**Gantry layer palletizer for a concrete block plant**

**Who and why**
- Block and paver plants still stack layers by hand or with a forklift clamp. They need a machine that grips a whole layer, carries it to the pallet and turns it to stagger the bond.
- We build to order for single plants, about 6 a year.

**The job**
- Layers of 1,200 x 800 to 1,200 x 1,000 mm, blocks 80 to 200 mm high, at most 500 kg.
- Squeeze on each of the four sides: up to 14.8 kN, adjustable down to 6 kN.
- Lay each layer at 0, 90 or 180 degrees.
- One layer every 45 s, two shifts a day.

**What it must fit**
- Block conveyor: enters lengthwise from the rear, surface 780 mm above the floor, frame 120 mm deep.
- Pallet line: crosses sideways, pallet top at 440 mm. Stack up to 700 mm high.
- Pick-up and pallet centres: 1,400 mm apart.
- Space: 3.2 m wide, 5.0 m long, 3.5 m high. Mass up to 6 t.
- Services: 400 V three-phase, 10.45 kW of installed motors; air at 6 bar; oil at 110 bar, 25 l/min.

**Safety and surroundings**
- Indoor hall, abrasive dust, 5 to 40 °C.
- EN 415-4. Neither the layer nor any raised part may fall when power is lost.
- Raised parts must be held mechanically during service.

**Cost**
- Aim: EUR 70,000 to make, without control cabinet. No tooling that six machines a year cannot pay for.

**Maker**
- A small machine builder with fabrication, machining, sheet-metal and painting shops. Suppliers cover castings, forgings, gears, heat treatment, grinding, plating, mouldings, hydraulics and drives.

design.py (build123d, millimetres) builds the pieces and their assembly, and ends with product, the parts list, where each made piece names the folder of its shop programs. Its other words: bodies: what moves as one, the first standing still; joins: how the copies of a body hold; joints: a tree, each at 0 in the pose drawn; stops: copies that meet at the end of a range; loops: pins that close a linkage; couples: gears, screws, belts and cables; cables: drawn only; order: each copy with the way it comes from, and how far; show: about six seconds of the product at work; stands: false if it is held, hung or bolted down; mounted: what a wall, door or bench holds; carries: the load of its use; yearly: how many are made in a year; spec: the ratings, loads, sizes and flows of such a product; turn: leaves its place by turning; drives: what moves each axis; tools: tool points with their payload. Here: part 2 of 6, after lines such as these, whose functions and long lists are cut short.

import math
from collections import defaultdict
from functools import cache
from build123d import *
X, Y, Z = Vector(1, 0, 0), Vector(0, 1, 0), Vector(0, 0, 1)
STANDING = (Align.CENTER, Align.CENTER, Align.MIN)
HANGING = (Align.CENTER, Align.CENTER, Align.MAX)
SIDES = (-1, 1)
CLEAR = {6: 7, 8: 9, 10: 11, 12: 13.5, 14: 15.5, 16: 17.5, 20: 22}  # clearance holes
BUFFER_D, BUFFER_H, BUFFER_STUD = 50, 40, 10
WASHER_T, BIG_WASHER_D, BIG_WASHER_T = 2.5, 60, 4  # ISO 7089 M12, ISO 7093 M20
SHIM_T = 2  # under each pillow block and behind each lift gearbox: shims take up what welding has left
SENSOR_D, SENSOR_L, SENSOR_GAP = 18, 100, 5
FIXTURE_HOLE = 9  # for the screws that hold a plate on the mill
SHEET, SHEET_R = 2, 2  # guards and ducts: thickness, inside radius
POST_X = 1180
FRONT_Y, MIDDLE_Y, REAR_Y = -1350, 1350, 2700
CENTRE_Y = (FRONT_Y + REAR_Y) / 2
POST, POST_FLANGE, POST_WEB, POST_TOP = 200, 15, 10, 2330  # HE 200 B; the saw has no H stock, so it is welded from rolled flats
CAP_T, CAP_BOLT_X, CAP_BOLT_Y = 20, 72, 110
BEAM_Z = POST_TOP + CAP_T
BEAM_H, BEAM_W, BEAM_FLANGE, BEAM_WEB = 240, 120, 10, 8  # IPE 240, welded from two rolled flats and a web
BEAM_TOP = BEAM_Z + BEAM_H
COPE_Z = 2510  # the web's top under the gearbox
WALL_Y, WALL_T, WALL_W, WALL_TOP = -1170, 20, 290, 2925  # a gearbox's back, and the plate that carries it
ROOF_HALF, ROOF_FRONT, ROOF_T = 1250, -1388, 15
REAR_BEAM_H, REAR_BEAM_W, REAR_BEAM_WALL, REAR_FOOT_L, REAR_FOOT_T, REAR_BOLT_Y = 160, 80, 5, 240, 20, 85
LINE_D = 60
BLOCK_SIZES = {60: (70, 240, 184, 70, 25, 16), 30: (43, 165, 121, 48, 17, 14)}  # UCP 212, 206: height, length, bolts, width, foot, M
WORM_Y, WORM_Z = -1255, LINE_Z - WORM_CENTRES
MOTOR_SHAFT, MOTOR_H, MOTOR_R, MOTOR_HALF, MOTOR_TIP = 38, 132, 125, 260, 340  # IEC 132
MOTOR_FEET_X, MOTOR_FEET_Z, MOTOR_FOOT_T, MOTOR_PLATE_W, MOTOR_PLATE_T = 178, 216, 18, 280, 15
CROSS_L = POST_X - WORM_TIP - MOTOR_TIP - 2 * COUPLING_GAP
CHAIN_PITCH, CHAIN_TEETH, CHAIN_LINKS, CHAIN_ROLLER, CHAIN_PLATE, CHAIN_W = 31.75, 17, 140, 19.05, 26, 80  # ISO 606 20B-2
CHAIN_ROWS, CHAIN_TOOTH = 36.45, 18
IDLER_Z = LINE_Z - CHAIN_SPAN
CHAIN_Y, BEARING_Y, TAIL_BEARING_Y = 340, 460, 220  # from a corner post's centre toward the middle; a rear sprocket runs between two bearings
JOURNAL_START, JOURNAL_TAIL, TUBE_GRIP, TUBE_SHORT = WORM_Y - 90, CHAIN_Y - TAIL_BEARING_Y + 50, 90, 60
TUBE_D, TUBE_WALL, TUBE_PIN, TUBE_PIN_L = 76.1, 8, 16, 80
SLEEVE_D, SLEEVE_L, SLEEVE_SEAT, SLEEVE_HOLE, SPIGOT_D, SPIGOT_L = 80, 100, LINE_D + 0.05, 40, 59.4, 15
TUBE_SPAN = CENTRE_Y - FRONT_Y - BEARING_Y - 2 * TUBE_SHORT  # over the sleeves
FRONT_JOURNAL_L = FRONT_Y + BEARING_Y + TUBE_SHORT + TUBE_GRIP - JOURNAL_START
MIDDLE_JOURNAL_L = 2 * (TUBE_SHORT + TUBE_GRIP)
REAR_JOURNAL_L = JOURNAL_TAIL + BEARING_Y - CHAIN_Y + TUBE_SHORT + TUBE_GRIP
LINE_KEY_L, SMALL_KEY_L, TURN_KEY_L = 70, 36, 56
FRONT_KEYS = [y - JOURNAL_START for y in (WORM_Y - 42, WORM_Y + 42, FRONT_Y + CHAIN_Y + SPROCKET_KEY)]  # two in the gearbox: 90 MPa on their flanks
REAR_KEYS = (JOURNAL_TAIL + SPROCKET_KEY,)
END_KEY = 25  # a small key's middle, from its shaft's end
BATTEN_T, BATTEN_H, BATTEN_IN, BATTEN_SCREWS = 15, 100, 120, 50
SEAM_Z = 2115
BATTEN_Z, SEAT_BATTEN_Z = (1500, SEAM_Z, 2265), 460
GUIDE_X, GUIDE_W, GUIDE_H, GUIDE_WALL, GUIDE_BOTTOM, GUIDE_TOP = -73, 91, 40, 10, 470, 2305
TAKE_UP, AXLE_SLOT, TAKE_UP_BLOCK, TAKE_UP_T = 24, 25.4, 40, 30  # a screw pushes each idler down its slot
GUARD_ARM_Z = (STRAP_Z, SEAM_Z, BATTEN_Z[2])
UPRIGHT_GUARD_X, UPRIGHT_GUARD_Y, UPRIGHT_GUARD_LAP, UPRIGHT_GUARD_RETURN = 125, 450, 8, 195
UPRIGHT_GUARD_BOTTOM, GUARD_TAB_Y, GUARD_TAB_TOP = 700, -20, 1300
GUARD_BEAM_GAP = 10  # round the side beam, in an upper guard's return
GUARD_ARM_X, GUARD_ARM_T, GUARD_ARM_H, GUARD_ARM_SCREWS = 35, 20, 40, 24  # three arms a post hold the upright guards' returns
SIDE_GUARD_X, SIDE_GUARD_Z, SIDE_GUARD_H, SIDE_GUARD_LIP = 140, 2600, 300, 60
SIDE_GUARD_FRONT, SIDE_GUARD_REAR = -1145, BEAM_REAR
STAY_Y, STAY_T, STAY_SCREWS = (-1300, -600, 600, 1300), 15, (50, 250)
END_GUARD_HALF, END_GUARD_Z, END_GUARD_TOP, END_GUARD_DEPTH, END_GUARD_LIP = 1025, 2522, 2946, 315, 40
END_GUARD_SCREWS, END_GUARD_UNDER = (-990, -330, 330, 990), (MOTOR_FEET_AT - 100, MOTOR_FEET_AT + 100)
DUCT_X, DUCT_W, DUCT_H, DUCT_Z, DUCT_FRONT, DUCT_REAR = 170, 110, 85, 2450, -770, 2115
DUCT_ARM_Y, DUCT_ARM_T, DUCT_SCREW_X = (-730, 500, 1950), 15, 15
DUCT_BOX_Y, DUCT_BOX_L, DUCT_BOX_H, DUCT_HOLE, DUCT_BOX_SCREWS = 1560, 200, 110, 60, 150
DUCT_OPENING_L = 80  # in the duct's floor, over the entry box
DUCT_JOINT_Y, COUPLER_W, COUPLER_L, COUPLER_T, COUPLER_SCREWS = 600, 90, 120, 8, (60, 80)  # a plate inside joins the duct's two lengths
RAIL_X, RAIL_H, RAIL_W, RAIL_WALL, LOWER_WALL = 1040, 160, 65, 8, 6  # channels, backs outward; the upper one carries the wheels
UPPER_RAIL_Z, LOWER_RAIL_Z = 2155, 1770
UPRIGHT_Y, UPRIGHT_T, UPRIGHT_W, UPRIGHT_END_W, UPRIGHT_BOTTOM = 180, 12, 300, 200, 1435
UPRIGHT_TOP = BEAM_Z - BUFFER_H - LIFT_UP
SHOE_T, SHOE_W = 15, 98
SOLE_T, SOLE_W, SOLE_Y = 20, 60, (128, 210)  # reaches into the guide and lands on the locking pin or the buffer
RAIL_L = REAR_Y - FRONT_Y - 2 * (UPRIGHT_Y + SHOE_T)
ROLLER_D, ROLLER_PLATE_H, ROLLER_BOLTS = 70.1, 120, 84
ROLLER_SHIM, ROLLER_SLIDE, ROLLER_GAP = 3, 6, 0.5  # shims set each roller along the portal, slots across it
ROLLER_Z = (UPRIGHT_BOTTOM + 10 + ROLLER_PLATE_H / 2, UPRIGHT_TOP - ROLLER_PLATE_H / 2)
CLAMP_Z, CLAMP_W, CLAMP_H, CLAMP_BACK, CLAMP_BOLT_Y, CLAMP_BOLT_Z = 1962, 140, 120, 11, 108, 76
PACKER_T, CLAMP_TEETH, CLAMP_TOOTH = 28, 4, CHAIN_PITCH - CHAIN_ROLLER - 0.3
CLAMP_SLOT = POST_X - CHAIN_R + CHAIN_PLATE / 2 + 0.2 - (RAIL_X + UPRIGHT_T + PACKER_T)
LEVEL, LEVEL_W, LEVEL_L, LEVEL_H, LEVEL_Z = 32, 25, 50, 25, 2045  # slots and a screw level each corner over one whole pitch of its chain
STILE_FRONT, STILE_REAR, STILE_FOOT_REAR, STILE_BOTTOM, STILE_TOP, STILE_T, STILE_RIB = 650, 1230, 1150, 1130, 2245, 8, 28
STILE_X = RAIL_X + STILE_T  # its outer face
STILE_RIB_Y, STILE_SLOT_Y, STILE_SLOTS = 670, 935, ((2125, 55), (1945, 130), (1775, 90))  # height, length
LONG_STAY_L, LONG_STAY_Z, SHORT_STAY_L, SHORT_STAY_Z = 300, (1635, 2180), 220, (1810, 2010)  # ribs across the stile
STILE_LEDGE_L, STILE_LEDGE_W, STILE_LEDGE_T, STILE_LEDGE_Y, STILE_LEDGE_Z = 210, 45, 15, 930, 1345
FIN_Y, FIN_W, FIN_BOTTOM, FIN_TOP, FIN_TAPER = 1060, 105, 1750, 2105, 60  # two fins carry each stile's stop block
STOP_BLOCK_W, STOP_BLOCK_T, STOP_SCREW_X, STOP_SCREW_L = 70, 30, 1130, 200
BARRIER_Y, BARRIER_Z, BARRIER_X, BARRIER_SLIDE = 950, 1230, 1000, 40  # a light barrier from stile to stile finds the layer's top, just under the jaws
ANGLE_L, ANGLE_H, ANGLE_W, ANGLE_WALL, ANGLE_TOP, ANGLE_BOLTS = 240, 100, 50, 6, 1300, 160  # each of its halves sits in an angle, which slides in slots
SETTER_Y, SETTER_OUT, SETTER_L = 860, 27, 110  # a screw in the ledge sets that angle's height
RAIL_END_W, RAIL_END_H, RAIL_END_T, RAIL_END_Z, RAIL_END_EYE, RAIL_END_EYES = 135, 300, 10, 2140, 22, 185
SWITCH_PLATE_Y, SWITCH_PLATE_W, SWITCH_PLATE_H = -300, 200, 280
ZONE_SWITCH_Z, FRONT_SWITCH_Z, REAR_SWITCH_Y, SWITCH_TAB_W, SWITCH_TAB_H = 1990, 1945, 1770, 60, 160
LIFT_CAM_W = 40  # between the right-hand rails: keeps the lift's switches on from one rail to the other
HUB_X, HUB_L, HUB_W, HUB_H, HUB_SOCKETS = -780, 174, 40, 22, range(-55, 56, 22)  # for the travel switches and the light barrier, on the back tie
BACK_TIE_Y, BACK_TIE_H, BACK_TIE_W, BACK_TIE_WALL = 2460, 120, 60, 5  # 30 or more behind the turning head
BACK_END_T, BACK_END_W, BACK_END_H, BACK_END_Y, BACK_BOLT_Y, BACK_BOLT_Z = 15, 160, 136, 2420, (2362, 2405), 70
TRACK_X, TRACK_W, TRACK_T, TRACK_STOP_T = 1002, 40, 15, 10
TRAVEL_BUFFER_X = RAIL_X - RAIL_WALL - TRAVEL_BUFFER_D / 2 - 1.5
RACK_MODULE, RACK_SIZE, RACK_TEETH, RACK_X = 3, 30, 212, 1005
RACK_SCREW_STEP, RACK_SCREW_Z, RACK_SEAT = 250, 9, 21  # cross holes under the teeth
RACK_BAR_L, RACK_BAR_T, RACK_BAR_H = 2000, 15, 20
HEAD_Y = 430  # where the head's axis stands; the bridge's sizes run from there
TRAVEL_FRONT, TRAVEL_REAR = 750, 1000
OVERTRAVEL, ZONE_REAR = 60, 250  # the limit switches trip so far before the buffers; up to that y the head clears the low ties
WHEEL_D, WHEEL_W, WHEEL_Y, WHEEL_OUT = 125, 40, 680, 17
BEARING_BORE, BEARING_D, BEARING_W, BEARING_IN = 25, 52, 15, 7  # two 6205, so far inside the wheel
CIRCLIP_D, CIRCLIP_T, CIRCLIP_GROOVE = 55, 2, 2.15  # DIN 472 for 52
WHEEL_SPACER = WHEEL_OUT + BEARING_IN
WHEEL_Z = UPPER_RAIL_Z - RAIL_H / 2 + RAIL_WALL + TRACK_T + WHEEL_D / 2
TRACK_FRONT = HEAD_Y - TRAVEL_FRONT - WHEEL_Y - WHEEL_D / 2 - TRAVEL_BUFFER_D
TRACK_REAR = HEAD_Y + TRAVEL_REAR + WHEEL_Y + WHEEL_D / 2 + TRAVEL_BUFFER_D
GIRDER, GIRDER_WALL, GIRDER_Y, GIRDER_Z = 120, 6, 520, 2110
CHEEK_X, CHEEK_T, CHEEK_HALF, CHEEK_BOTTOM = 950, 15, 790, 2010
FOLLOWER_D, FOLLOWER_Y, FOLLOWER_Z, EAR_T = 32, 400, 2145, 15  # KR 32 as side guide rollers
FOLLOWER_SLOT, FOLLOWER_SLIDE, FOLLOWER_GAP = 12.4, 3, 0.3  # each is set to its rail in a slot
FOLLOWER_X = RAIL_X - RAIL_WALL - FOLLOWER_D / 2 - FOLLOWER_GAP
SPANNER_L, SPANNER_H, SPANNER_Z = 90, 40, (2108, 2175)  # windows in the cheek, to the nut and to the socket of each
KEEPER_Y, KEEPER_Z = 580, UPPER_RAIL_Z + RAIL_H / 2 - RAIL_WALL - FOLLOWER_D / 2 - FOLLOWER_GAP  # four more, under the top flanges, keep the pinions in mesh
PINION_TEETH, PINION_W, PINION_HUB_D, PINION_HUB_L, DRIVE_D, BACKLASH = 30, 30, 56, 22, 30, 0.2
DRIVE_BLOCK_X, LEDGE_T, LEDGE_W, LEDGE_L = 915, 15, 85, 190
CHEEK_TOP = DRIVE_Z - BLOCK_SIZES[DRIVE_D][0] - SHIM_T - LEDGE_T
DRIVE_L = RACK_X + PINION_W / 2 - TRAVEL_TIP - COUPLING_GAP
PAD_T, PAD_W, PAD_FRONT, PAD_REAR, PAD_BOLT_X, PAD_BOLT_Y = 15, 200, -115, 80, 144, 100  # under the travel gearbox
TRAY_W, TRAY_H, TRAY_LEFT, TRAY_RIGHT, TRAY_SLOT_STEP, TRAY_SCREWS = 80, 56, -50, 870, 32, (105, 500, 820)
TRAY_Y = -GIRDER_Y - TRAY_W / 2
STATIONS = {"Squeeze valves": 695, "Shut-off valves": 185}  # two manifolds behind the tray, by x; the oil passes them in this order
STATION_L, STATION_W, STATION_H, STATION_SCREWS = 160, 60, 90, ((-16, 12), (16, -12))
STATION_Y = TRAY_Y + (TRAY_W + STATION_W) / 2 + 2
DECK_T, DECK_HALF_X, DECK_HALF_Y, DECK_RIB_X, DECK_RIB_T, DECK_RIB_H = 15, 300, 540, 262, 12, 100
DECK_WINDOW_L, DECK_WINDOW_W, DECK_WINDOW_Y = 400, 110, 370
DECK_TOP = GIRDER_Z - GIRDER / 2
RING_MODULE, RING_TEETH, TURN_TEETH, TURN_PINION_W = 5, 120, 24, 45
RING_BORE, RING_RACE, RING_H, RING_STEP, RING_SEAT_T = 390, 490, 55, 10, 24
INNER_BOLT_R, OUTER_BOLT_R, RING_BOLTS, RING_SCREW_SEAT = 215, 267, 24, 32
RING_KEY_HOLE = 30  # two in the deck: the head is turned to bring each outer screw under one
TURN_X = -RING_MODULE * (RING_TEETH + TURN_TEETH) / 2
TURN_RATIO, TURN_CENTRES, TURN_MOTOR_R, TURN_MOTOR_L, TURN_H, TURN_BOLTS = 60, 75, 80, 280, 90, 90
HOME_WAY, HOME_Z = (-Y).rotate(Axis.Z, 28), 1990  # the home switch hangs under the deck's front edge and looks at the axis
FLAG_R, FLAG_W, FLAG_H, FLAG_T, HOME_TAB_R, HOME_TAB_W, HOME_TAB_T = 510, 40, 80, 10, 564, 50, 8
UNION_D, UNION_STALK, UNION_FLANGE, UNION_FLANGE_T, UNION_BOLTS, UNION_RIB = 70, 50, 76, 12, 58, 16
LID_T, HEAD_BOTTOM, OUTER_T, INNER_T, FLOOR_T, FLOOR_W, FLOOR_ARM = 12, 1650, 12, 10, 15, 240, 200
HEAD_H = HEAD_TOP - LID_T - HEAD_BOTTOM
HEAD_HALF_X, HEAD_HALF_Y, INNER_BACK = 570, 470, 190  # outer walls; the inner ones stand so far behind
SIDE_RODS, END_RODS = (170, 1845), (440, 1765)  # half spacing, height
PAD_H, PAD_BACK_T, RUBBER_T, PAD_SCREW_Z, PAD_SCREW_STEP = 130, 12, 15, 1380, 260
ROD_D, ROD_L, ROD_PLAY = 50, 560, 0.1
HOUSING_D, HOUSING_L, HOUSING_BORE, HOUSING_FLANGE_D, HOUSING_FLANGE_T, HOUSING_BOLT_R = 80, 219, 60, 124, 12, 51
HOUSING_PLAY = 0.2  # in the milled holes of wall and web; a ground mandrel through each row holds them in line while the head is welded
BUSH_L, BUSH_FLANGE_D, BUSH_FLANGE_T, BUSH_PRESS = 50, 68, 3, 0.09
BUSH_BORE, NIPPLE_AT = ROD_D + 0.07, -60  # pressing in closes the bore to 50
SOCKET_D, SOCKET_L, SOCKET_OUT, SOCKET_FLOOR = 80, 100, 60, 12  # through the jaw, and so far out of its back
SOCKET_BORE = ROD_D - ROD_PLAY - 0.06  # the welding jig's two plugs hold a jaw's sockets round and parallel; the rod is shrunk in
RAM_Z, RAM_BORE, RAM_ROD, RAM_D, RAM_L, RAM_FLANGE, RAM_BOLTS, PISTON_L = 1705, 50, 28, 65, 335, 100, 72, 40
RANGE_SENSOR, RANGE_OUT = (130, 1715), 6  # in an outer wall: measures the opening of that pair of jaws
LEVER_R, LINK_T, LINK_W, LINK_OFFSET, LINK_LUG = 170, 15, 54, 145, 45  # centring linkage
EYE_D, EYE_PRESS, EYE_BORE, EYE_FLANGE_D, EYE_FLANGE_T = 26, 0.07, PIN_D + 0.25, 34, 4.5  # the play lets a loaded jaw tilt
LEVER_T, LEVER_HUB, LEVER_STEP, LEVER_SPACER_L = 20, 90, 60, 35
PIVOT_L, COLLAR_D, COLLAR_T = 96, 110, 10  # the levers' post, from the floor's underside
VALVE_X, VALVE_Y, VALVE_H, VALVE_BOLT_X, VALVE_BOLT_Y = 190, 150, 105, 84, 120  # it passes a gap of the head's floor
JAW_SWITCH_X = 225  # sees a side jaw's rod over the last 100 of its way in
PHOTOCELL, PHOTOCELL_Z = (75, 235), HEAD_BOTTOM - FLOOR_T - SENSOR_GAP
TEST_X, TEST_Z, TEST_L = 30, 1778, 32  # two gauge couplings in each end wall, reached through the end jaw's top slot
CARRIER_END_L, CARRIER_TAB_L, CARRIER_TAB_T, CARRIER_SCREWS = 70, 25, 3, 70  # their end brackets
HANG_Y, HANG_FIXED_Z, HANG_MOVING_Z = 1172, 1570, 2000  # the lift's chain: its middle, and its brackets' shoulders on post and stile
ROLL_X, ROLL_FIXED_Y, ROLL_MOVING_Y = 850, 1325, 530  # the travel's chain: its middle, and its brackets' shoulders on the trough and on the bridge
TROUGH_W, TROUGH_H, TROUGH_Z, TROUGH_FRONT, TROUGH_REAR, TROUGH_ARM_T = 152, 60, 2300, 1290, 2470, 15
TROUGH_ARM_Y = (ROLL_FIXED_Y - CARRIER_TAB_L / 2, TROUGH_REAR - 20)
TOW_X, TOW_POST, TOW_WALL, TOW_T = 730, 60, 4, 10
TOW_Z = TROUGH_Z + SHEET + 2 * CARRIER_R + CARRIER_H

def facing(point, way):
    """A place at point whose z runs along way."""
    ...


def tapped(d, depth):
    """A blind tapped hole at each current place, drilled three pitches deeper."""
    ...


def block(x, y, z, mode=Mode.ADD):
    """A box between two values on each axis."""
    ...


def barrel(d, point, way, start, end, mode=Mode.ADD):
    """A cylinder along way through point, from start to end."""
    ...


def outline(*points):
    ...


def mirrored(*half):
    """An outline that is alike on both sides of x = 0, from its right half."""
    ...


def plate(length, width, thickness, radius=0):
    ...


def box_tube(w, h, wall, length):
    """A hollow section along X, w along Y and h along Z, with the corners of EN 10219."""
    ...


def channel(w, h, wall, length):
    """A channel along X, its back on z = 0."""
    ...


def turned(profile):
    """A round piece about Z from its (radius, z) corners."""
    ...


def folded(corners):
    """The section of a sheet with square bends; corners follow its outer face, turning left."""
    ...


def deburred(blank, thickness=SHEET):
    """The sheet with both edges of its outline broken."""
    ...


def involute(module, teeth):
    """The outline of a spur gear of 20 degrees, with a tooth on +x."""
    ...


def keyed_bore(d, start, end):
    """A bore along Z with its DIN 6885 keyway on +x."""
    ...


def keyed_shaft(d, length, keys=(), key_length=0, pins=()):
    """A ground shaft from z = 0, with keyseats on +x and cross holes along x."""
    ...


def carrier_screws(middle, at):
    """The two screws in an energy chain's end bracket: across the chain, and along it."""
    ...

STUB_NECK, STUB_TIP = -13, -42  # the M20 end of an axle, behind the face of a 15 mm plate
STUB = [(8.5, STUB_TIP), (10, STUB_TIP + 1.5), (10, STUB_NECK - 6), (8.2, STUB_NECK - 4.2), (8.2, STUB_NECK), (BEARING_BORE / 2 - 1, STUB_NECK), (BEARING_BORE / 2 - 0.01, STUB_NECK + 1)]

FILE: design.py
@cache
def make_rear_foot():
    with BuildPart() as foot:
        add(plate(BEAM_W + 20, REAR_FOOT_L, REAR_FOOT_T, 10))
        with Locations(*[(s * CAP_BOLT_X / 2, s * REAR_BOLT_Y) for s in SIDES]):
            Hole(CLEAR[16] / 2)
    return foot.part


# ================================================================ shafts of the lift
def block_shim(d):
    _, length, bolts, width, _, bolt = BLOCK_SIZES[d]
    with BuildPart() as shim:
        add(plate(length, width, SHIM_T, 4))
        with GridLocations(bolts, 0, 2, 1):
            Hole(CLEAR[bolt] / 2)
    return shim.part


@cache
def make_large_shim():
    return block_shim(LINE_D)


@cache
def make_small_shim():
    return block_shim(DRIVE_D)


@cache
def make_front_journal():
    return keyed_shaft(LINE_D, FRONT_JOURNAL_L, FRONT_KEYS, LINE_KEY_L, [FRONT_JOURNAL_L - TUBE_GRIP / 2])


@cache
def make_middle_journal():
    return keyed_shaft(LINE_D, MIDDLE_JOURNAL_L, pins=[TUBE_GRIP / 2, MIDDLE_JOURNAL_L - TUBE_GRIP / 2])


@cache
def make_rear_journal():
    return keyed_shaft(LINE_D, REAR_JOURNAL_L, REAR_KEYS, LINE_KEY_L, [REAR_JOURNAL_L - TUBE_GRIP / 2])


@cache
def make_torque_tube():
    with BuildPart() as tube:
        Cylinder(TUBE_D / 2, TUBE_SPAN - 2 * SLEEVE_L, align=STANDING)
        Hole(TUBE_D / 2 - TUBE_WALL)
    return tube.part


SLEEVE_END = SLEEVE_L + SPIGOT_L
SLEEVE_INSIDE = [(SLEEVE_SEAT / 2 + 1, 0), (SLEEVE_SEAT / 2, 1), (SLEEVE_SEAT / 2, TUBE_GRIP + 1), (SLEEVE_HOLE / 2, TUBE_GRIP + 1)]
SLEEVE_SPIGOT = [(SPIGOT_D / 2 - 1, SLEEVE_END), (SPIGOT_D / 2, SLEEVE_END - 1), (SPIGOT_D / 2, SLEEVE_L), (SLEEVE_D / 2, SLEEVE_L)]


@cache
def make_tube_sleeve():
    """Welded into each end of a torque tube; takes a journal."""
    with BuildPart() as sleeve:
        add(turned([*SLEEVE_INSIDE, (SLEEVE_HOLE / 2, SLEEVE_END), *SLEEVE_SPIGOT, (SLEEVE_D / 2, 0)]))
        barrel(TUBE_PIN, (0, 0, TUBE_GRIP / 2), X, -SLEEVE_D, SLEEVE_D, Mode.SUBTRACT)
    return sleeve.part


@cache
def make_cross_shaft():
    return keyed_shaft(MOTOR_SHAFT, CROSS_L, (END_KEY, CROSS_L - END_KEY), SMALL_KEY_L)


# ================================================================ guards and ducts: sections in XY, drawn out along Z
END_GUARD = [(ROOF_FRONT - SHEET, END_GUARD_TOP), (ROOF_FRONT - SHEET, END_GUARD_Z), (ROOF_FRONT + END_GUARD_DEPTH, END_GUARD_Z), (ROOF_FRONT + END_GUARD_DEPTH, END_GUARD_Z + END_GUARD_LIP)]
SIDE_GUARD = [(0, 0), (0, SIDE_GUARD_H), (-SIDE_GUARD_LIP, SIDE_GUARD_H)]
UPRIGHT_GUARD = [(UPRIGHT_GUARD_X, GUARD_TAB_Y), (UPRIGHT_GUARD_X, UPRIGHT_GUARD_Y), (UPRIGHT_GUARD_X - UPRIGHT_GUARD_RETURN, UPRIGHT_GUARD_Y)]
DUCT = [(-DUCT_W / 2, DUCT_H), (-DUCT_W / 2, 0), (DUCT_W / 2, 0), (DUCT_W / 2, DUCT_H)]
DUCT_END = [(0, DUCT_H - SHEET), (0, 0), (60, 0)]
TRAY = [(-TRAY_W / 2, TRAY_H), (-TRAY_W / 2, 0), (TRAY_W / 2, 0), (TRAY_W / 2, TRAY_H)]
TROUGH = [(-TROUGH_W / 2, TROUGH_H), (-TROUGH_W / 2, 0), (TROUGH_W / 2, 0), (TROUGH_W / 2, TROUGH_H)]
GUARD_SCREW_Y = POST / 2 + BATTEN_T / 2
LOWER_GUARD_SCREWS = [IDLER_Z - BATTEN_SCREWS / 2, BATTEN_Z[0] + BATTEN_SCREWS / 2, SEAM_Z - BATTEN_SCREWS / 2]
UPPER_GUARD_SCREWS = [SEAM_Z + BATTEN_SCREWS / 2, BATTEN_Z[2] + BATTEN_SCREWS / 2]
LOWER_RETURN_SCREWS = [z - GUARD_ARM_SCREWS / 2 for z in GUARD_ARM_Z[:2]]
UPPER_RETURN_SCREWS = [z + GUARD_ARM_SCREWS / 2 for z in GUARD_ARM_Z[1:]]


def end_guard():
    with BuildPart() as guard:
        extrude(folded(END_GUARD), END_GUARD_HALF, dir=Z, both=True)
        with Locations(*[facing((ROOF_FRONT, WALL_TOP + ROOF_T / 2, x), X) for x in END_GUARD_SCREWS]):
            Hole(CLEAR[6] / 2, 2 * SHEET)
        with Locations(*[facing((WORM_Y + MOTOR_H + MOTOR_PLATE_T / 2, END_GUARD_Z, x), Y) for x in END_GUARD_UNDER]):
            Hole(CLEAR[6] / 2, 2 * SHEET)
    return guard.part


def side_guard():
    with BuildPart() as guard:
        extrude(folded(SIDE_GUARD), (SIDE_GUARD_REAR - SIDE_GUARD_FRONT) / 2, dir=Z, both=True)
        with Locations(*[facing((0, z, y), X) for y in STAY_Y for z in STAY_SCREWS]):
            Hole(CLEAR[6] / 2, 2 * SHEET)
    return guard.part


def lower_guard(hand):
    """hand -1 is the mirror image, drawn downward along Z."""
    with BuildPart() as guard:
        extrude(Pos(0, 0, hand * UPRIGHT_GUARD_BOTTOM) * folded(UPRIGHT_GUARD), SEAM_Z - 1 - UPRIGHT_GUARD_BOTTOM, dir=Z * hand)
        block((0, POST), (-POST, POST / 2 - UPRIGHT_GUARD_LAP), (hand * GUARD_TAB_TOP, hand * SEAM_Z), Mode.SUBTRACT)
        with Locations(*[facing((UPRIGHT_GUARD_X, GUARD_SCREW_Y, hand * z), X) for z in LOWER_GUARD_SCREWS]):
            Hole(CLEAR[6] / 2, 2 * SHEET)
        with Locations(*[facing((GUARD_ARM_X, UPRIGHT_GUARD_Y, hand * z), Y) for z in LOWER_RETURN_SCREWS]):
            Hole(CLEAR[6] / 2, 2 * SHEET)
    return guard.part


def upper_guard(hand, front):
    """Its return narrows to a lip beside the side beam, and stops under the pedestal; at the front it is notched round the gearbox."""
    top = SIDE_GUARD_Z - 2
    with BuildPart() as guard:
        extrude(Pos(0, 0, hand * (SEAM_Z + 1)) * folded(UPRIGHT_GUARD), top - SEAM_Z - 1, dir=Z * hand)
        block((0, POST), (-POST, POST / 2 - UPRIGHT_GUARD_LAP), (hand * SEAM_Z, hand * top), Mode.SUBTRACT)
        block((-POST, BEAM_W / 2 + GUARD_BEAM_GAP), (UPRIGHT_GUARD_Y - 8, UPRIGHT_GUARD_Y), (hand * (BEAM_Z - GUARD_BEAM_GAP), hand * top), Mode.SUBTRACT)
        block((-POST, POST), (UPRIGHT_GUARD_Y - 8, UPRIGHT_GUARD_Y), (hand * (BEAM_TOP - GUARD_BEAM_GAP), hand * top), Mode.SUBTRACT)
        if front:
            block((0, POST), (0, SIDE_GUARD_FRONT - FRONT_Y), (hand * (COPE_Z - 5), hand * top), Mode.SUBTRACT)
        with Locations(*[facing((UPRIGHT_GUARD_X, GUARD_SCREW_Y, hand * z), X) for z in UPPER_GUARD_SCREWS]):
            Hole(CLEAR[6] / 2, 2 * SHEET)
        with Locations(*[facing((GUARD_ARM_X, UPRIGHT_GUARD_Y, hand * z), Y) for z in UPPER_RETURN_SCREWS]):
            Hole(CLEAR[6] / 2, 2 * SHEET)
    return guard.part


@cache
def make_end_guard():
    return deburred(end_guard())


@cache
def make_side_guard():
    return deburred(side_guard())


@cache
def make_lower_guard_a():
    return deburred(lower_guard(1))


@cache
def make_lower_guard_b():
    return deburred(lower_guard(-1))


@cache
def make_front_guard_a():
    return deburred(upper_guard(1, True))


@cache
def make_front_guard_b():
    return deburred(upper_guard(-1, True))


@cache
def make_rear_guard_a():
    return deburred(upper_guard(1, False))


@cache
def make_rear_guard_b():
    return deburred(upper_guard(-1, False))


def duct_length(end):
    """From the joint to that end."""
    way = 1 if end > DUCT_JOINT_Y else -1
    with BuildPart() as duct:
        extrude(folded(DUCT), abs(end - DUCT_JOINT_Y), dir=Z * way)
        with Locations(*[facing((DUCT_SCREW_X, 0, y - DUCT_JOINT_Y), Y) for y in DUCT_ARM_Y if way * (y - DUCT_JOINT_Y) > 0]):
            Hole(CLEAR[6] / 2, 2 * SHEET)
        with Locations(*[facing((s * COUPLER_SCREWS[0] / 2, 0, way * COUPLER_SCREWS[1] / 2), Y) for s in SIDES]):
            Hole(CLEAR[6] / 2, 2 * SHEET)
    return duct.part


@cache
def make_duct():
    return deburred(duct_length(DUCT_FRONT))


def rear_duct():
    box = DUCT_BOX_Y - DUCT_JOINT_Y
    with BuildPart() as duct:
        add(duct_length(DUCT_REAR))
        with Locations(*[facing((DUCT_SCREW_X, 0, box + s * DUCT_BOX_SCREWS / 2), Y) for s in SIDES]):
            Hole(CLEAR[6] / 2, 2 * SHEET)
        with BuildSketch(Plane.XZ), Locations((0, box)):
            RectangleRounded(DUCT_HOLE, DUCT_OPENING_L, 10)
        extrude(amount=2 * SHEET, both=True, mode=Mode.SUBTRACT)
    return duct.part


@cache
def make_rear_duct():
    return deburred(rear_duct())


@cache
def make_duct_coupler():
    with BuildPart() as coupler:
        Box(COUPLER_W, COUPLER_L, COUPLER_T)
        with GridLocations(*COUPLER_SCREWS, 2, 2):
            Hole(6 / 2)
    return coupler.part


@cache
def make_duct_end():
    with BuildPart() as end:
        extrude(folded(DUCT_END), DUCT_W / 2 - SHEET - SHEET_R, dir=Z, both=True)
        with Locations(facing((DUCT_ARM_Y[0] - DUCT_FRONT, 0, -DUCT_SCREW_X), Y)):
            Hole(CLEAR[6] / 2, 2 * SHEET)
    return end.part


def tray_sheet():
    """The slotted cable tray along the bridge."""
    slots = int((TRAY_RIGHT - TRAY_LEFT) / TRAY_SLOT_STEP)
    with BuildPart() as tray:
        extrude(Pos(0, 0, TRAY_LEFT) * folded(TRAY), TRAY_RIGHT - TRAY_LEFT, dir=Z)
        with BuildSketch(Plane.ZY):
            with Locations(((TRAY_LEFT + TRAY_RIGHT) / 2, TRAY_H / 2 + 4)), GridLocations(TRAY_SLOT_STEP, 0, slots, 1):
                SlotOverall(32, 14, rotation=90)
        extrude(amount=TRAY_W, both=True, mode=Mode.SUBTRACT)
        with Locations(*[facing((0, 0, x), Y) for x in TRAY_SCREWS]):
            Hole(CLEAR[6] / 2, 2 * SHEET)
    return tray.part


@cache
def make_tray():
    return deburred(tray_sheet())


def trough_sheet():
    """The travel's energy chain lies down in it."""
    with BuildPart() as trough:
        extrude(Pos(0, 0, TROUGH_FRONT) * folded(TROUGH), TROUGH_REAR - TROUGH_FRONT, dir=Z)
        with Locations(*[facing((x, 0, y), Y) for at in TROUGH_ARM_Y for x, y in carrier_screws(0, at)]):
            Hole(CLEAR[6] / 2, 2 * SHEET)
    return trough.part


@cache
def make_trough():
    return deburred(trough_sheet())


# ================================================================ lifting frame
RACK_SCREWS = [(k + 0.5) * RACK_SCREW_STEP for k in range(-4, 4)]
BACK_BOLTS = [(y, LOWER_RAIL_Z + s * BACK_BOLT_Z / 2) for y in BACK_BOLT_Y for s in SIDES]
CLAMP_BOLTS = [(CHAIN_Y + a * CLAMP_BOLT_Y / 2, CLAMP_Z + b * CLAMP_BOLT_Z / 2) for a in SIDES for b in SIDES]


@cache
def make_upper_rail():
    return channel(RAIL_H, RAIL_W, RAIL_WALL, RAIL_L)


@cache
def make_rack_bar():
    """On the upper rail; the rack is screwed to its side."""
    with BuildPart() as bar:
        Box(RACK_BAR_L, RACK_BAR_H, RACK_BAR_T)
        with Locations(*[(x, RACK_SCREW_Z - RACK_BAR_H / 2) for x in RACK_SCREWS]):
            Hole(8 / 2)
    return bar.part


@cache
def make_trough_arm():
    """Stands on the right upper rail and reaches over the bridge's cheek."""
    rail, inner, tip = UPPER_RAIL_Z + RAIL_H / 2, RAIL_X - RAIL_W + 5, ROLL_X - TROUGH_W / 2 + 10
    with BuildPart() as arm:
        with BuildSketch():
            outline((inner, rail), (RAIL_X - 8, rail), (RAIL_X - 8, TROUGH_Z - 30), (inner, TROUGH_Z), (tip, TROUGH_Z), (tip, TROUGH_Z - 25), (inner, CHEEK_TOP + 10))
        extrude(amount=TROUGH_ARM_T / 2, both=True)
        with Locations(*[facing((x, z, 0), Y) for x, z in carrier_screws(ROLL_X, TROUGH_Z)]):
            tapped(6, 14)
    return arm.part


@cache
def make_lower_rail():
    with BuildPart() as rail:
        add(channel(RAIL_H, RAIL_W, LOWER_WALL, RAIL_L))
        with Locations(*[(y - CENTRE_Y, z - LOWER_RAIL_Z) for y, z in BACK_BOLTS]):
            Hole(CLEAR[12] / 2, 2 * LOWER_WALL)
    return rail.part


@cache
def make_track():
    return plate(TRACK_REAR - TRACK_FRONT, TRACK_W, TRACK_T)


@cache
def make_track_stop():
    with BuildPart() as stop:
        block((RAIL_X - RAIL_W + 2, RAIL_X - RAIL_WALL), (RAIL_WALL - RAIL_H / 2, RAIL_H / 2 - RAIL_WALL), (-TRACK_STOP_T / 2, TRACK_STOP_T / 2))
        with Locations((TRAVEL_BUFFER_X, WHEEL_Z - UPPER_RAIL_Z)):
            Hole(BUFFER_STUD / 2)
    return stop.part


@cache
def make_front_upright():
    front, rear, end = UPRIGHT_Y, UPRIGHT_Y + UPRIGHT_W, UPRIGHT_Y + UPRIGHT_END_W
    with BuildPart() as upright:
        with BuildSketch():
            outline((front, UPRIGHT_BOTTOM), (end, UPRIGHT_BOTTOM), (rear, LOWER_RAIL_Z - RAIL_H / 2 - 10), (rear, UPPER_RAIL_Z + 50), (end, UPRIGHT_TOP), (front, UPRIGHT_TOP))
            with Locations(*CLAMP_BOLTS):
                SlotCenterToCenter(LEVEL, CLEAR[12], rotation=90, mode=Mode.SUBTRACT)
        extrude(amount=UPRIGHT_T / 2, both=True)
    return upright.part


@cache
def make_rear_upright():
    with BuildPart() as upright:
        add(make_front_upright())
        with Locations(*[(REAR_Y - y, z) for y, z in BACK_BOLTS]):
            Hole(CLEAR[12] / 2)
    return upright.part


@cache
def make_shoe():
    """The upright's flange, which carries two guide rollers and meets the upper buffer."""
    inner = RAIL_X + UPRIGHT_T - POST_X
    with BuildPart() as shoe:
        block((inner, inner + SHOE_W), (UPRIGHT_BOTTOM, UPRIGHT_TOP), (-SHOE_T / 2, SHOE_T / 2))
        with BuildSketch():
            with Locations(*[(GUIDE_X, z) for z in ROLLER_Z]), GridLocations(0, ROLLER_BOLTS, 1, 2):
                SlotCenterToCenter(ROLLER_SLIDE, CLEAR[12])
        extrude(amount=SHOE_T, both=True, mode=Mode.SUBTRACT)
    return shoe.part


@cache
def make_sole():
    return plate(SOLE_W, SOLE_Y[1] - SOLE_Y[0], SOLE_T, 3)


@cache
def make_level_block():
    """Its screw stands on the chain packer and raises that corner while the clamp's bolts are eased."""
    with BuildPart() as lug:
        Box(LEVEL_L, LEVEL_W, LEVEL_H)
        Hole(12 / 2)
    return lug.part


@cache
def make_roller_shim():
    with BuildPart() as shim:
        add(plate(ROLLER_PLATE_H, 80, ROLLER_SHIM, 4))
        with GridLocations(ROLLER_BOLTS, 0, 2, 1):
            Hole(CLEAR[12] / 2)
    return shim.part


def stile_plate():
    knee = LOWER_RAIL_Z - 40
    with BuildPart() as stile:
        with BuildSketch() as shape:
            outline((STILE_FRONT, STILE_BOTTOM), (STILE_FOOT_REAR, STILE_BOTTOM), (STILE_FOOT_REAR, knee - 60), (STILE_REAR, knee + 60), (STILE_REAR, STILE_TOP - 120), (STILE_FOOT_REAR - 100, STILE_TOP), (STILE_FRONT, STILE_TOP))
            fillet(shape.vertices().filter_by_position(Axis.X, STILE_FOOT_REAR, STILE_REAR), 60)
            for z, length in STILE_SLOTS:
                with Locations((STILE_SLOT_Y, z)):
                    SlotOverall(length, 40, rotation=90, mode=Mode.SUBTRACT)
            with Locations((BARRIER_Y, BARRIER_Z)):
                SlotCenterToCenter(BARRIER_SLIDE, SENSOR_D + 4, rotation=90, mode=Mode.SUBTRACT)
                with GridLocations(ANGLE_BOLTS, 0, 2, 1):
                    SlotCenterToCenter(BARRIER_SLIDE, CLEAR[12], rotation=90, mode=Mode.SUBTRACT)
        extrude(amount=STILE_T / 2, both=True)
        with Locations(*carrier_screws(HANG_Y, HANG_MOVING_Z + CARRIER_TAB_L / 2)):
            Hole(6 / 2)
    return stile.part


@cache
def make_stile():
    return deburred(stile_plate(), STILE_T)


@cache
def make_stile_rib():
    return plate(STILE_TOP - STILE_BOTTOM, STILE_RIB, STILE_T)


@cache
def make_long_stay():
    return plate(LONG_STAY_L, STILE_RIB, STILE_T)


@cache
def make_short_stay():
    return plate(SHORT_STAY_L, STILE_RIB, STILE_T)


@cache
def make_stile_ledge():
    """Drawn with y out from the stile."""
    with BuildPart() as ledge:
        Box(STILE_LEDGE_L, STILE_LEDGE_W, STILE_LEDGE_T)
        with Locations((SETTER_Y - STILE_LEDGE_Y, SETTER_OUT - STILE_LEDGE_W / 2)):
            Hole(12 / 2)
    return ledge.part


@cache
def make_stop_fin():
    with BuildPart() as fin:
        with BuildSketch():
            outline((0, FIN_BOTTOM), (FIN_W - FIN_TAPER, FIN_BOTTOM), (FIN_W, FIN_BOTTOM + FIN_TAPER), (FIN_W, FIN_TOP), (0, FIN_TOP))
        extrude(amount=STILE_T / 2, both=True)
    return fin.part


@cache
def make_stop_block():
    """Its screw is the lift's dead stop: it meets the side beam before the buffers are crushed."""
    with BuildPart() as lug:
        Box(FIN_W, STOP_BLOCK_W, STOP_BLOCK_T)
        with Locations((STOP_SCREW_X - STILE_X - FIN_W / 2, 0)):
            Hole(20 / 2)
    return lug.part


@cache
def make_barrier_angle():
    """Along X from its heel: the long leg runs down the stile on +y, the short one out from it on +z."""
    with BuildPart() as angle:
        with BuildSketch(Plane.YZ):
            outline((0, 0), (ANGLE_H, 0), (ANGLE_H, ANGLE_WALL), (ANGLE_WALL, ANGLE_WALL), (ANGLE_WALL, ANGLE_W), (0, ANGLE_W))
        extrude(amount=ANGLE_L / 2, both=True)
        with Locations((0, ANGLE_TOP - BARRIER_Z)):
            Hole(SENSOR_D / 2)
            with GridLocations(ANGLE_BOLTS, 0, 2, 1):
                Hole(CLEAR[12] / 2)
    return angle.part


@cache
def make_rail_end():
    """Closes an upper rail; the lifting frame is slung by the four upper eyes."""
    with BuildPart() as end:
        add(plate(RAIL_END_W, RAIL_END_H, RAIL_END_T, 20))
        with Locations((35 - RAIL_END_W / 2, 0)), GridLocations(0, RAIL_END_EYES, 1, 2):
            Hole(RAIL_END_EYE / 2)
    return end.part


@cache
def make_switch_plate():
    with BuildPart() as holder:
        add(plate(SWITCH_PLATE_W, SWITCH_PLATE_H, STILE_T, 10))
        with Locations((0, ZONE_SWITCH_Z - CLAMP_Z), (0, FRONT_SWITCH_Z - CLAMP_Z)):
            Hole(SENSOR_D / 2)
        with GridLocations(120, 110, 2, 2):
            Hole(22 / 2)  # for cable ties and glands
    return holder.part


@cache
def make_switch_tab():
    """Hangs from the left upper rail and holds the rear limit switch at its origin."""
    with BuildPart() as tab:
        add(Pos(0, (SWITCH_TAB_H - SWITCH_TAB_W) / 2) * plate(SWITCH_TAB_W, SWITCH_TAB_H, STILE_T, 10))
        Hole(SENSOR_D / 2)
    return tab.part

@cache
def make_lift_cam():
    return plate(UPPER_RAIL_Z - LOWER_RAIL_Z - RAIL_H, LIFT_CAM_W, STILE_T)


HUB_SCREWS = [HUB_X + s * (HUB_L / 2 - 10) for s in SIDES]


@cache
def make_back_tie():
    with BuildPart() as tie:
        add(box_tube(BACK_TIE_W, BACK_TIE_H, BACK_TIE_WALL, 2 * (RAIL_X - LOWER_WALL - BACK_END_T)))
        with Locations(*[(x, 0, BACK_TIE_H / 2) for x in HUB_SCREWS]):
            Hole(6 / 2, 2 * BACK_TIE_WALL)
    return tie.part


@cache
def make_back_end():
    with BuildPart() as end:
        add(plate(BACK_END_W, BACK_END_H, BACK_END_T, 5))
        with Locations(*[(y - BACK_END_Y, z - LOWER_RAIL_Z) for y, z in BACK_BOLTS]):
            Hole(12 / 2)
        with Locations((BACK_TIE_Y - BACK_END_Y, 0)):
            Hole(20 / 2)  # vent
    return end.part


@cache
def make_chain_packer():
    with BuildPart() as packer:
        Box(CLAMP_W, CLAMP_H, PACKER_T)
        with GridLocations(CLAMP_BOLT_Y, CLAMP_BOLT_Z, 2, 2):
            Hole(CLEAR[12] / 2)
    return packer.part


CLAMP_T, CLAMP_SLOT_W = round(CLAMP_SLOT + CLAMP_BACK), CHAIN_W + 0.4


@cache
def make_chain_clamp():
    """Bolted over the chain's inner fall; two rows of teeth stand between the rollers and carry the lifting frame."""
    with BuildPart() as clamp:
        Box(CLAMP_H, CLAMP_W, CLAMP_T, align=HANGING)
        Box(CLAMP_H, CLAMP_SLOT_W, CLAMP_SLOT, align=HANGING, mode=Mode.SUBTRACT)
        with GridLocations(CHAIN_PITCH, CHAIN_ROWS, CLAMP_TEETH, 2):
            Box(CLAMP_TOOTH, CHAIN_TOOTH, CLAMP_SLOT, align=HANGING)
        with GridLocations(CLAMP_BOLT_Z, CLAMP_BOLT_Y, 2, 2):
            Hole(12 / 2)
    return clamp.part


# ================================================================ bridge
@cache
def make_rear_girder():
    return box_tube(GIRDER, GIRDER, GIRDER_WALL, 2 * CHEEK_X)


@cache
def make_front_girder():
    with BuildPart() as girder:
        add(make_rear_girder())
        with Locations(*[(x, TRAY_Y + GIRDER_Y, GIRDER / 2) for x in TRAY_SCREWS]):
            Hole(6 / 2, 2 * GIRDER_WALL)
        with Locations(*[(x, STATION_Y + GIRDER_Y, GIRDER / 2) for x in STATIONS.values()]), Locations(*STATION_SCREWS):
            Hole(6 / 2, 2 * GIRDER_WALL)
    return girder.part


@cache
def make_cheek():
    """Each wheel's axle sits at the end of an open slot, so a wheel slides out past the cheek's end and leaves the rail inward."""
    with BuildPart() as cheek:
        with BuildSketch():
            mirrored((250, CHEEK_BOTTOM + 70), (320, CHEEK_BOTTOM), (CHEEK_HALF - 40, CHEEK_BOTTOM), (CHEEK_HALF, CHEEK_BOTTOM + 60), (CHEEK_HALF, CHEEK_TOP - 20), (CHEEK_HALF - 20, CHEEK_TOP))
            with Locations(*[(s * CHEEK_HALF, WHEEL_Z) for s in SIDES]):
                SlotCenterToCenter(2 * (CHEEK_HALF - WHEEL_Y), AXLE_SLOT, mode=Mode.SUBTRACT)
            with Locations(*[(s * KEEPER_Y, KEEPER_Z) for s in SIDES]):
                SlotCenterToCenter(FOLLOWER_SLIDE, FOLLOWER_SLOT, rotation=90, mode=Mode.SUBTRACT)
            with Locations(*[(s * FOLLOWER_Y, z) for s in SIDES for z in SPANNER_Z]):
                RectangleRounded(SPANNER_L, SPANNER_H, 10, mode=Mode.SUBTRACT)
        extrude(amount=CHEEK_T / 2, both=True)
        with Locations(*[(s * GIRDER_Y, GIRDER_Z - 25) for s in SIDES]):
            Hole(20 / 2)  # vents of the girders
    return cheek.part


@cache
def make_switch_cam():
    """On the left cheek. Its strip covers the zone switch while the head is clear of the low ties, and ends at the rear limit switch; its tongue meets the front one."""
    front, rear = SWITCH_PLATE_Y - ZONE_REAR, REAR_SWITCH_Y - (HEAD_Y + TRAVEL_REAR - OVERTRAVEL)
    tongue = SWITCH_PLATE_Y - (HEAD_Y - TRAVEL_FRONT + OVERTRAVEL)
    top, strip, low = CHEEK_BOTTOM + 30, ZONE_SWITCH_Z - 20, FRONT_SWITCH_Z - 15
    with BuildPart() as cam:
        with BuildSketch():
            outline((front, top), (front, strip), (tongue, strip), (tongue, low), (tongue + 2 * OVERTRAVEL, low), (tongue + 2 * OVERTRAVEL, strip), (rear, strip), (rear, top))
        extrude(amount=STILE_T / 2, both=True)
    return cam.part


@cache
def make_tow_post():
    return box_tube(TOW_POST, TOW_POST, TOW_WALL, TOW_Z - GIRDER_Z - GIRDER / 2)


@cache
def make_tow_plate():
    """The moving end of the travel's energy chain hangs under it."""
    with BuildPart() as tow:
        block((TOW_X - TOW_POST / 2 - 10, ROLL_X + TROUGH_W / 2), (GIRDER_Y - TOW_POST / 2 - 10, ROLL_MOVING_Y + CARRIER_END_L), (-TOW_T / 2, TOW_T / 2))
        with Locations(*carrier_screws(ROLL_X, ROLL_MOVING_Y - CARRIER_TAB_L / 2)):
            Hole(6 / 2)
        with Locations((TOW_X, GIRDER_Y)):
            Hole(10 / 2)  # vent
    return tow.part


@cache
def make_follower_ear():
    with BuildPart() as ear:
        block((CHEEK_X + CHEEK_T, FOLLOWER_X + 14), (-30, 30), (-EAR_T / 2, EAR_T / 2))
        with BuildSketch():
            with Locations((FOLLOWER_X, 0)):
                SlotCenterToCenter(FOLLOWER_SLIDE, FOLLOWER_SLOT)
        extrude(amount=EAR_T, both=True, mode=Mode.SUBTRACT)
    return ear.part


@cache
def make_ledge():
    outer = CHEEK_X + CHEEK_T
    with BuildPart() as ledge:
        block((outer - LEDGE_W, outer), (-LEDGE_L / 2, LEDGE_L / 2), (-LEDGE_T / 2, LEDGE_T / 2))
        with Locations((DRIVE_BLOCK_X, 0)), GridLocations(0, BLOCK_SIZES[DRIVE_D][2], 1, 2):
            Hole(BLOCK_SIZES[DRIVE_D][5] / 2)
    return ledge.part


@cache
def make_drive_pad():
    with BuildPart() as pad:
        block((-PAD_W / 2, PAD_W / 2), (PAD_FRONT, PAD_REAR), (-PAD_T / 2, PAD_T / 2))
        with GridLocations(PAD_BOLT_X, PAD_BOLT_Y, 2, 2):
            Hole(10 / 2)
    return pad.part


@cache
def make_deck():
    with BuildPart() as deck:
        with BuildSketch():
            Rectangle(2 * DECK_HALF_X, 2 * DECK_HALF_Y)
            outline((-DECK_HALF_X, -220), (-DECK_HALF_X, 220), (TURN_X - 110, 100), (TURN_X - 110, -100))
            Circle(RING_BORE / 2 - 10, mode=Mode.SUBTRACT)
            with GridLocations(0, 2 * DECK_WINDOW_Y, 1, 2):
                RectangleRounded(DECK_WINDOW_L, DECK_WINDOW_W, 40, mode=Mode.SUBTRACT)
            with Locations((UNION_D / 2 + 3, 0)):  # a fork keeps the rotary union's housing from turning
                Rectangle(RING_BORE / 2 - UNION_D / 2, 50, align=(Align.MIN, Align.CENTER))
                Rectangle(30, UNION_RIB + 1, mode=Mode.SUBTRACT)
        extrude(amount=DECK_T / 2, both=True)
        with PolarLocations(INNER_BOLT_R, RING_BOLTS):
            Hole(CLEAR[12] / 2)
        with Locations((TURN_X, 0)):
            Hole(70.4 / 2)  # the gearbox's spigot
            with GridLocations(TURN_BOLTS, TURN_BOLTS, 2, 2):
                Hole(CLEAR[10] / 2)
        with GridLocations(0, 2 * OUTER_BOLT_R, 1, 2):
            Hole(RING_KEY_HOLE / 2)
    return deck.part


@cache
def make_home_tab():
    """Hangs from the deck and holds the turn's home switch at its origin."""
    with BuildPart() as tab:
        with BuildSketch():
            Circle(HOME_TAB_W / 2)
            Rectangle(HOME_TAB_W, DECK_TOP - DECK_T - HOME_Z, align=(Align.CENTER, Align.MIN))
        extrude(amount=HOME_TAB_T / 2, both=True)
        Hole(SENSOR_D / 2)
    return tab.part


@cache
def make_deck_rib():
    return plate(2 * GIRDER_Y - GIRDER, DECK_RIB_H, DECK_RIB_T)


@cache
def make_upper_seat():
    """The slewing ring's two seats are milled flat, on +z, after welding."""
    with BuildPart() as seat:
        Cylinder(RING_RACE / 2 + 5, RING_SEAT_T)
        Hole(RING_BORE / 2 - 15)
        with PolarLocations(INNER_BOLT_R, RING_BOLTS):
            Hole(CLEAR[12] / 2)
    return seat.part


WHEEL_LIP = BEARING_D / 2 - 3
WHEEL_OUTSIDE = [(WHEEL_D / 2 - 2, 0), (WHEEL_D / 2, 2), (WHEEL_D / 2, WHEEL_W - 2), (WHEEL_D / 2 - 2, WHEEL_W)]
WHEEL_SEAT = BEARING_IN + 2 * BEARING_W
WHEEL_INSIDE = [(BEARING_D / 2 + 1, 0), (BEARING_D / 2 - 0.01, 1), (BEARING_D / 2 - 0.01, WHEEL_SEAT), (WHEEL_LIP, WHEEL_SEAT), (WHEEL_LIP, WHEEL_W)]


@cache
def make_wheel():
    """Takes two 6205 bearings between a lip and a circlip."""
    with BuildPart() as wheel:
        add(turned(WHEEL_OUTSIDE + WHEEL_INSIDE[::-1]))
        barrel(CIRCLIP_D, (0, 0, 0), Z, BEARING_IN - CIRCLIP_GROOVE, BEARING_IN, Mode.SUBTRACT)
    return wheel.part


STUB_HEAD_D, STUB_HEAD_H, STUB_SHOULDER = 33, 6, WHEEL_SPACER + 2 * BEARING_W
STUB_SHANK = [*STUB, (BEARING_BORE / 2 - 0.01, STUB_SHOULDER), (STUB_HEAD_D / 2, STUB_SHOULDER), (STUB_HEAD_D / 2, STUB_SHOULDER + STUB_HEAD_H)]
STUB_KEY, STUB_KEY_DEPTH, STUB_PILOT, STUB_PILOT_DEPTH = 10.1, 8, 10.2, 11  # for a 10 mm key ISO 2936, which holds the axle against its nut
DRILL_POINT = 140
STUB_PILOT_POINT = STUB_TIP + STUB_PILOT_DEPTH + STUB_PILOT / 2 / math.tan(math.radians(DRILL_POINT / 2))


@cache
def make_wheel_axle():
    """z = 0 is the cheek's outer face; the end is threaded M20 and has a hexagon socket."""
    pilot = [(0, STUB_PILOT_POINT), (STUB_PILOT / 2, STUB_TIP + STUB_PILOT_DEPTH), (STUB_PILOT / 2, STUB_TIP)]
    with BuildPart() as axle:
        add(turned([*pilot, *STUB_SHANK, (0, STUB_SHOULDER + STUB_HEAD_H)]))
        with BuildSketch(Plane.XY.offset(STUB_TIP)):
            RegularPolygon(STUB_KEY / 2, 6, major_radius=False)
        extrude(amount=STUB_KEY_DEPTH, mode=Mode.SUBTRACT)
    return axle.part


SPACER_BORE = BEARING_BORE + 0.2
SPACER_OUTSIDE = [(STUB_HEAD_D / 2, WHEEL_SPACER), (STUB_HEAD_D / 2, 10), (BIG_WASHER_D / 2, 10), (BIG_WASHER_D / 2, 0)]


@cache
def make_wheel_spacer():
    """Its flange bridges the cheek's slot."""
    return turned([*SPACER_OUTSIDE, (SPACER_BORE / 2, 0), (SPACER_BORE / 2, WHEEL_SPACER)])


@cache
def make_travel_shaft():
    return keyed_shaft(DRIVE_D, DRIVE_L, (END_KEY, DRIVE_L - END_KEY), SMALL_KEY_L)


def pinion(module, teeth, width):
    """Teeth from z = 0, then the hub, with a set screw opposite the keyway."""
    with BuildPart() as gear:
        extrude(involute(module, teeth), width, dir=Z)
        barrel(PINION_HUB_D, (0, 0, 0), Z, width, width + PINION_HUB_L)
        barrel(8, (0, 0, width + PINION_HUB_L / 2), -X, 0, PINION_HUB_D, Mode.SUBTRACT)
        keyed_bore(DRIVE_D, 0, width + PINION_HUB_L)
    return gear.part


@cache
def make_travel_pinion():
    return pinion(RACK_MODULE, PINION_TEETH, PINION_W)


@cache
def make_turn_pinion():
    return pinion(RING_MODULE, TURN_TEETH, TURN_PINION_W)


# ================================================================ head
def head_fixture(half):
    return [(s * (half - 25), HEAD_BOTTOM + 20) for s in SIDES]


def head_wall(half, thickness, rods, windows):
    """A wall of the head's frame, with the holes of two rod housings and a cylinder; windows are (x, z, length, height)."""
    with BuildPart() as wall:
        with BuildSketch():
            with Locations((0, HEAD_BOTTOM + HEAD_H / 2)):
                Rectangle(2 * half, HEAD_H)
            for x, z, length, height in windows:
                with Locations(*{(x, z), (-x, z)}):
                    RectangleRounded(length, height, min(length, height) / 2 - 10, mode=Mode.SUBTRACT)
        extrude(amount=thickness / 2, both=True)
        with Locations(*[(s * rods[0], rods[1]) for s in SIDES]):
            Hole(HOUSING_D / 2)
        with Locations((0, RAM_Z)):
            Hole(RAM_D / 2 + 1.5)
        with Locations(*head_fixture(half)):
            Hole(FIXTURE_HOLE / 2)
    return wall.part


def outer_wall(half, rods, windows):
    with BuildPart() as wall:
        add(head_wall(half, OUTER_T, rods, windows))
        with Locations(*[(s * rods[0], rods[1]) for s in SIDES]), PolarLocations(HOUSING_BOLT_R, 4, 45):
            Hole(10 / 2)
        with Locations((0, RAM_Z)), GridLocations(RAM_BOLTS, RAM_BOLTS, 2, 2):
            Hole(10 / 2)
        with Locations(RANGE_SENSOR):
            Hole(SENSOR_D / 2)
    return wall.part


@cache
def make_side_wall():
    return outer_wall(HEAD_HALF_Y, SIDE_RODS, [(370, 1785, 110, 170)])


@cache
def make_end_wall():
    with BuildPart() as wall:
        add(outer_wall(HEAD_HALF_X - OUTER_T, END_RODS, [(215, TEST_Z, 270, 66)]))
        with Locations(*[(s * TEST_X, TEST_Z) for s in SIDES]):
            Hole(16 / 2)
    return wall.part


@cache
def make_long_web():
    with BuildPart() as web:
        add(head_wall(HEAD_HALF_X - OUTER_T, INNER_T, END_RODS, [(0, 1825, 380, 110), (295, 1750, 100, 130)]))
        with Locations((JAW_SWITCH_X, SIDE_RODS[1])):
            Hole(SENSOR_D / 2)
        with Locations(RANGE_SENSOR):
            Hole(24 / 2)  # passes the range sensor's plug
    return web.part


@cache
def make_short_web():
    return head_wall(HEAD_HALF_Y - INNER_BACK - INNER_T, INNER_T, SIDE_RODS, [(0, 1830, 180, 100), (160, 1725, 140, 80)])


@cache
def make_head_lid():
    with BuildPart() as lid:
        with BuildSketch():
            RectangleRounded(2 * HEAD_HALF_X + 20, 2 * HEAD_HALF_Y + 20, 20)
            with GridLocations(940, 0, 2, 1):
                RectangleRounded(120, 460, 40, mode=Mode.SUBTRACT)
            with GridLocations(800, 740, 2, 2):
                RectangleRounded(250, 120, 40, mode=Mode.SUBTRACT)
            with Locations((0, -370)):
                RectangleRounded(440, 110, 40, mode=Mode.SUBTRACT)
        extrude(amount=LID_T / 2, both=True)
        Hole(RING_RACE / 2 - 15)
        with PolarLocations(OUTER_BOLT_R, RING_BOLTS):
            Hole(CLEAR[12] / 2)  # the seat is drilled and tapped through into these
    return lid.part


@cache
def make_lower_seat():
    with BuildPart() as seat:
        Cylinder(OUTER_BOLT_R + 24, RING_SEAT_T)
        Hole(OUTER_BOLT_R - 24)
        with PolarLocations(OUTER_BOLT_R, RING_BOLTS):
            Hole(12 / 2)
    return seat.part


@cache
def make_home_flag():
    return plate(FLAG_W, FLAG_H, FLAG_T)


@cache
def make_head_floor():
    """A cross that ties the four outer walls just under their cylinders, so that opposite pulls cancel."""
    with BuildPart() as floor:
        with BuildSketch() as cross:
            Rectangle(FLOOR_W, 2 * HEAD_HALF_Y)
            Rectangle(2 * HEAD_HALF_X, FLOOR_ARM)
            fillet([v for v in cross.vertices() if abs(v.X) < FLOOR_W and abs(v.Y) < FLOOR_ARM], 40)
        extrude(amount=FLOOR_T / 2, both=True)
        Hole(ROD_D / 2 + 0.2)
        with GridLocations(VALVE_BOLT_X, VALVE_BOLT_Y, 2, 2):
            Hole(CLEAR[10] / 2)
        with Locations(PHOTOCELL):
            Hole(SENSOR_D / 2)
    return floor.part


PIVOT_PIN = [(ROD_D / 2 - 1, -PIVOT_L), ((ROD_D - ROD_PLAY) / 2, 1 - PIVOT_L), ((ROD_D - ROD_PLAY) / 2, -COLLAR_T), (COLLAR_D / 2, -COLLAR_T)]
PIVOT_SPIGOT = [(ROD_D / 2 - 4, FLOOR_T), (ROD_D / 2, FLOOR_T - 4), (ROD_D / 2, 0), (COLLAR_D / 2, 0)]


@cache
def make_pivot_post():
    """Welded into the head's floor; bears both links' pull when one jaw is blocked."""
    with BuildPart() as post:
        add(turned([(0, -PIVOT_L), *PIVOT_PIN, *PIVOT_SPIGOT[::-1], (0, FLOOR_T)]))
        with Locations(facing((0, 0, -PIVOT_L), -Z)):
            tapped(20, 32)
    return post.part


HOUSING_END = HOUSING_FLANGE_T - HOUSING_L
HOUSING_R = (HOUSING_D - HOUSING_PLAY) / 2
HOUSING_BODY = [(HOUSING_R - 1, HOUSING_END), (HOUSING_R, HOUSING_END + 1), (HOUSING_R, 0), (HOUSING_FLANGE_D / 2, 0), (HOUSING_FLANGE_D / 2, HOUSING_FLANGE_T)]


@cache
def make_rod_housing():
    """z = 0 bears on the wall."""
    r = HOUSING_BORE / 2
    with BuildPart() as housing:
        add(turned([*HOUSING_BODY, (r + 1, HOUSING_FLANGE_T), (r, HOUSING_FLANGE_T - 1), (r, HOUSING_END + 1), (r + 1, HOUSING_END)]))
        with PolarLocations(HOUSING_BOLT_R, 4, 45):
            Hole(CLEAR[10] / 2, 2 * HOUSING_FLANGE_T)
        barrel(6, (0, 0, NIPPLE_AT), -X, 0, HOUSING_D, Mode.SUBTRACT)  # grease fills the room between the bushes
    return housing.part


def bush_outside(d, length, flange_d, flange_t):
    """z = 0 is the flange's underside."""
    return [(d / 2 - 0.5, -length), (d / 2, 1 - length), (d / 2, 0), (flange_d / 2, 0), (flange_d / 2, flange_t)]


def bush(outside, bore):
    top, end = outside[-1][1], outside[0][1]
    return turned([*outside, (bore / 2, top), (bore / 2, end + 0.5), (bore / 2 + 0.5, end)])


ROD_BUSH = bush_outside(HOUSING_BORE + BUSH_PRESS, BUSH_L, BUSH_FLANGE_D, BUSH_FLANGE_T)
EYE_BUSH = bush_outside(EYE_D + EYE_PRESS, LINK_T, EYE_FLANGE_D, EYE_FLANGE_T)
PIVOT_BUSH = bush_outside(HOUSING_BORE + BUSH_PRESS, LEVER_T, BUSH_FLANGE_D, EYE_FLANGE_T)


@cache
def make_rod_bush():
    return bush(ROD_BUSH, BUSH_BORE)


@cache
def make_pivot_bush():
    return bush(PIVOT_BUSH, BUSH_BORE)


@cache
def make_eye_bush():
    return bush(EYE_BUSH, EYE_BORE)


@cache
def make_guide_rod():
    with BuildPart() as rod:
        Cylinder((ROD_D - ROD_PLAY) / 2, ROD_L, align=HANGING)
        chamfer(rod.edges().filter_by(GeomType.CIRCLE), 1)
        tapped(16, 26)
    return rod.part


SOCKET_INSIDE = [(SOCKET_BORE / 2 + 1, 0), (SOCKET_BORE / 2, 1), (SOCKET_BORE / 2, SOCKET_L - SOCKET_FLOOR), (CLEAR[16] / 2, SOCKET_L - SOCKET_FLOOR), (CLEAR[16] / 2, SOCKET_L)]


@cache
def make_rod_socket():
    return turned([(SOCKET_D / 2, 0), (SOCKET_D / 2, SOCKET_L), *SOCKET_INSIDE[::-1]])


PAD_SCREWS = [(k * PAD_SCREW_STEP, PAD_SCREW_Z) for k in (-1.5, -0.5, 0.5, 1.5)]
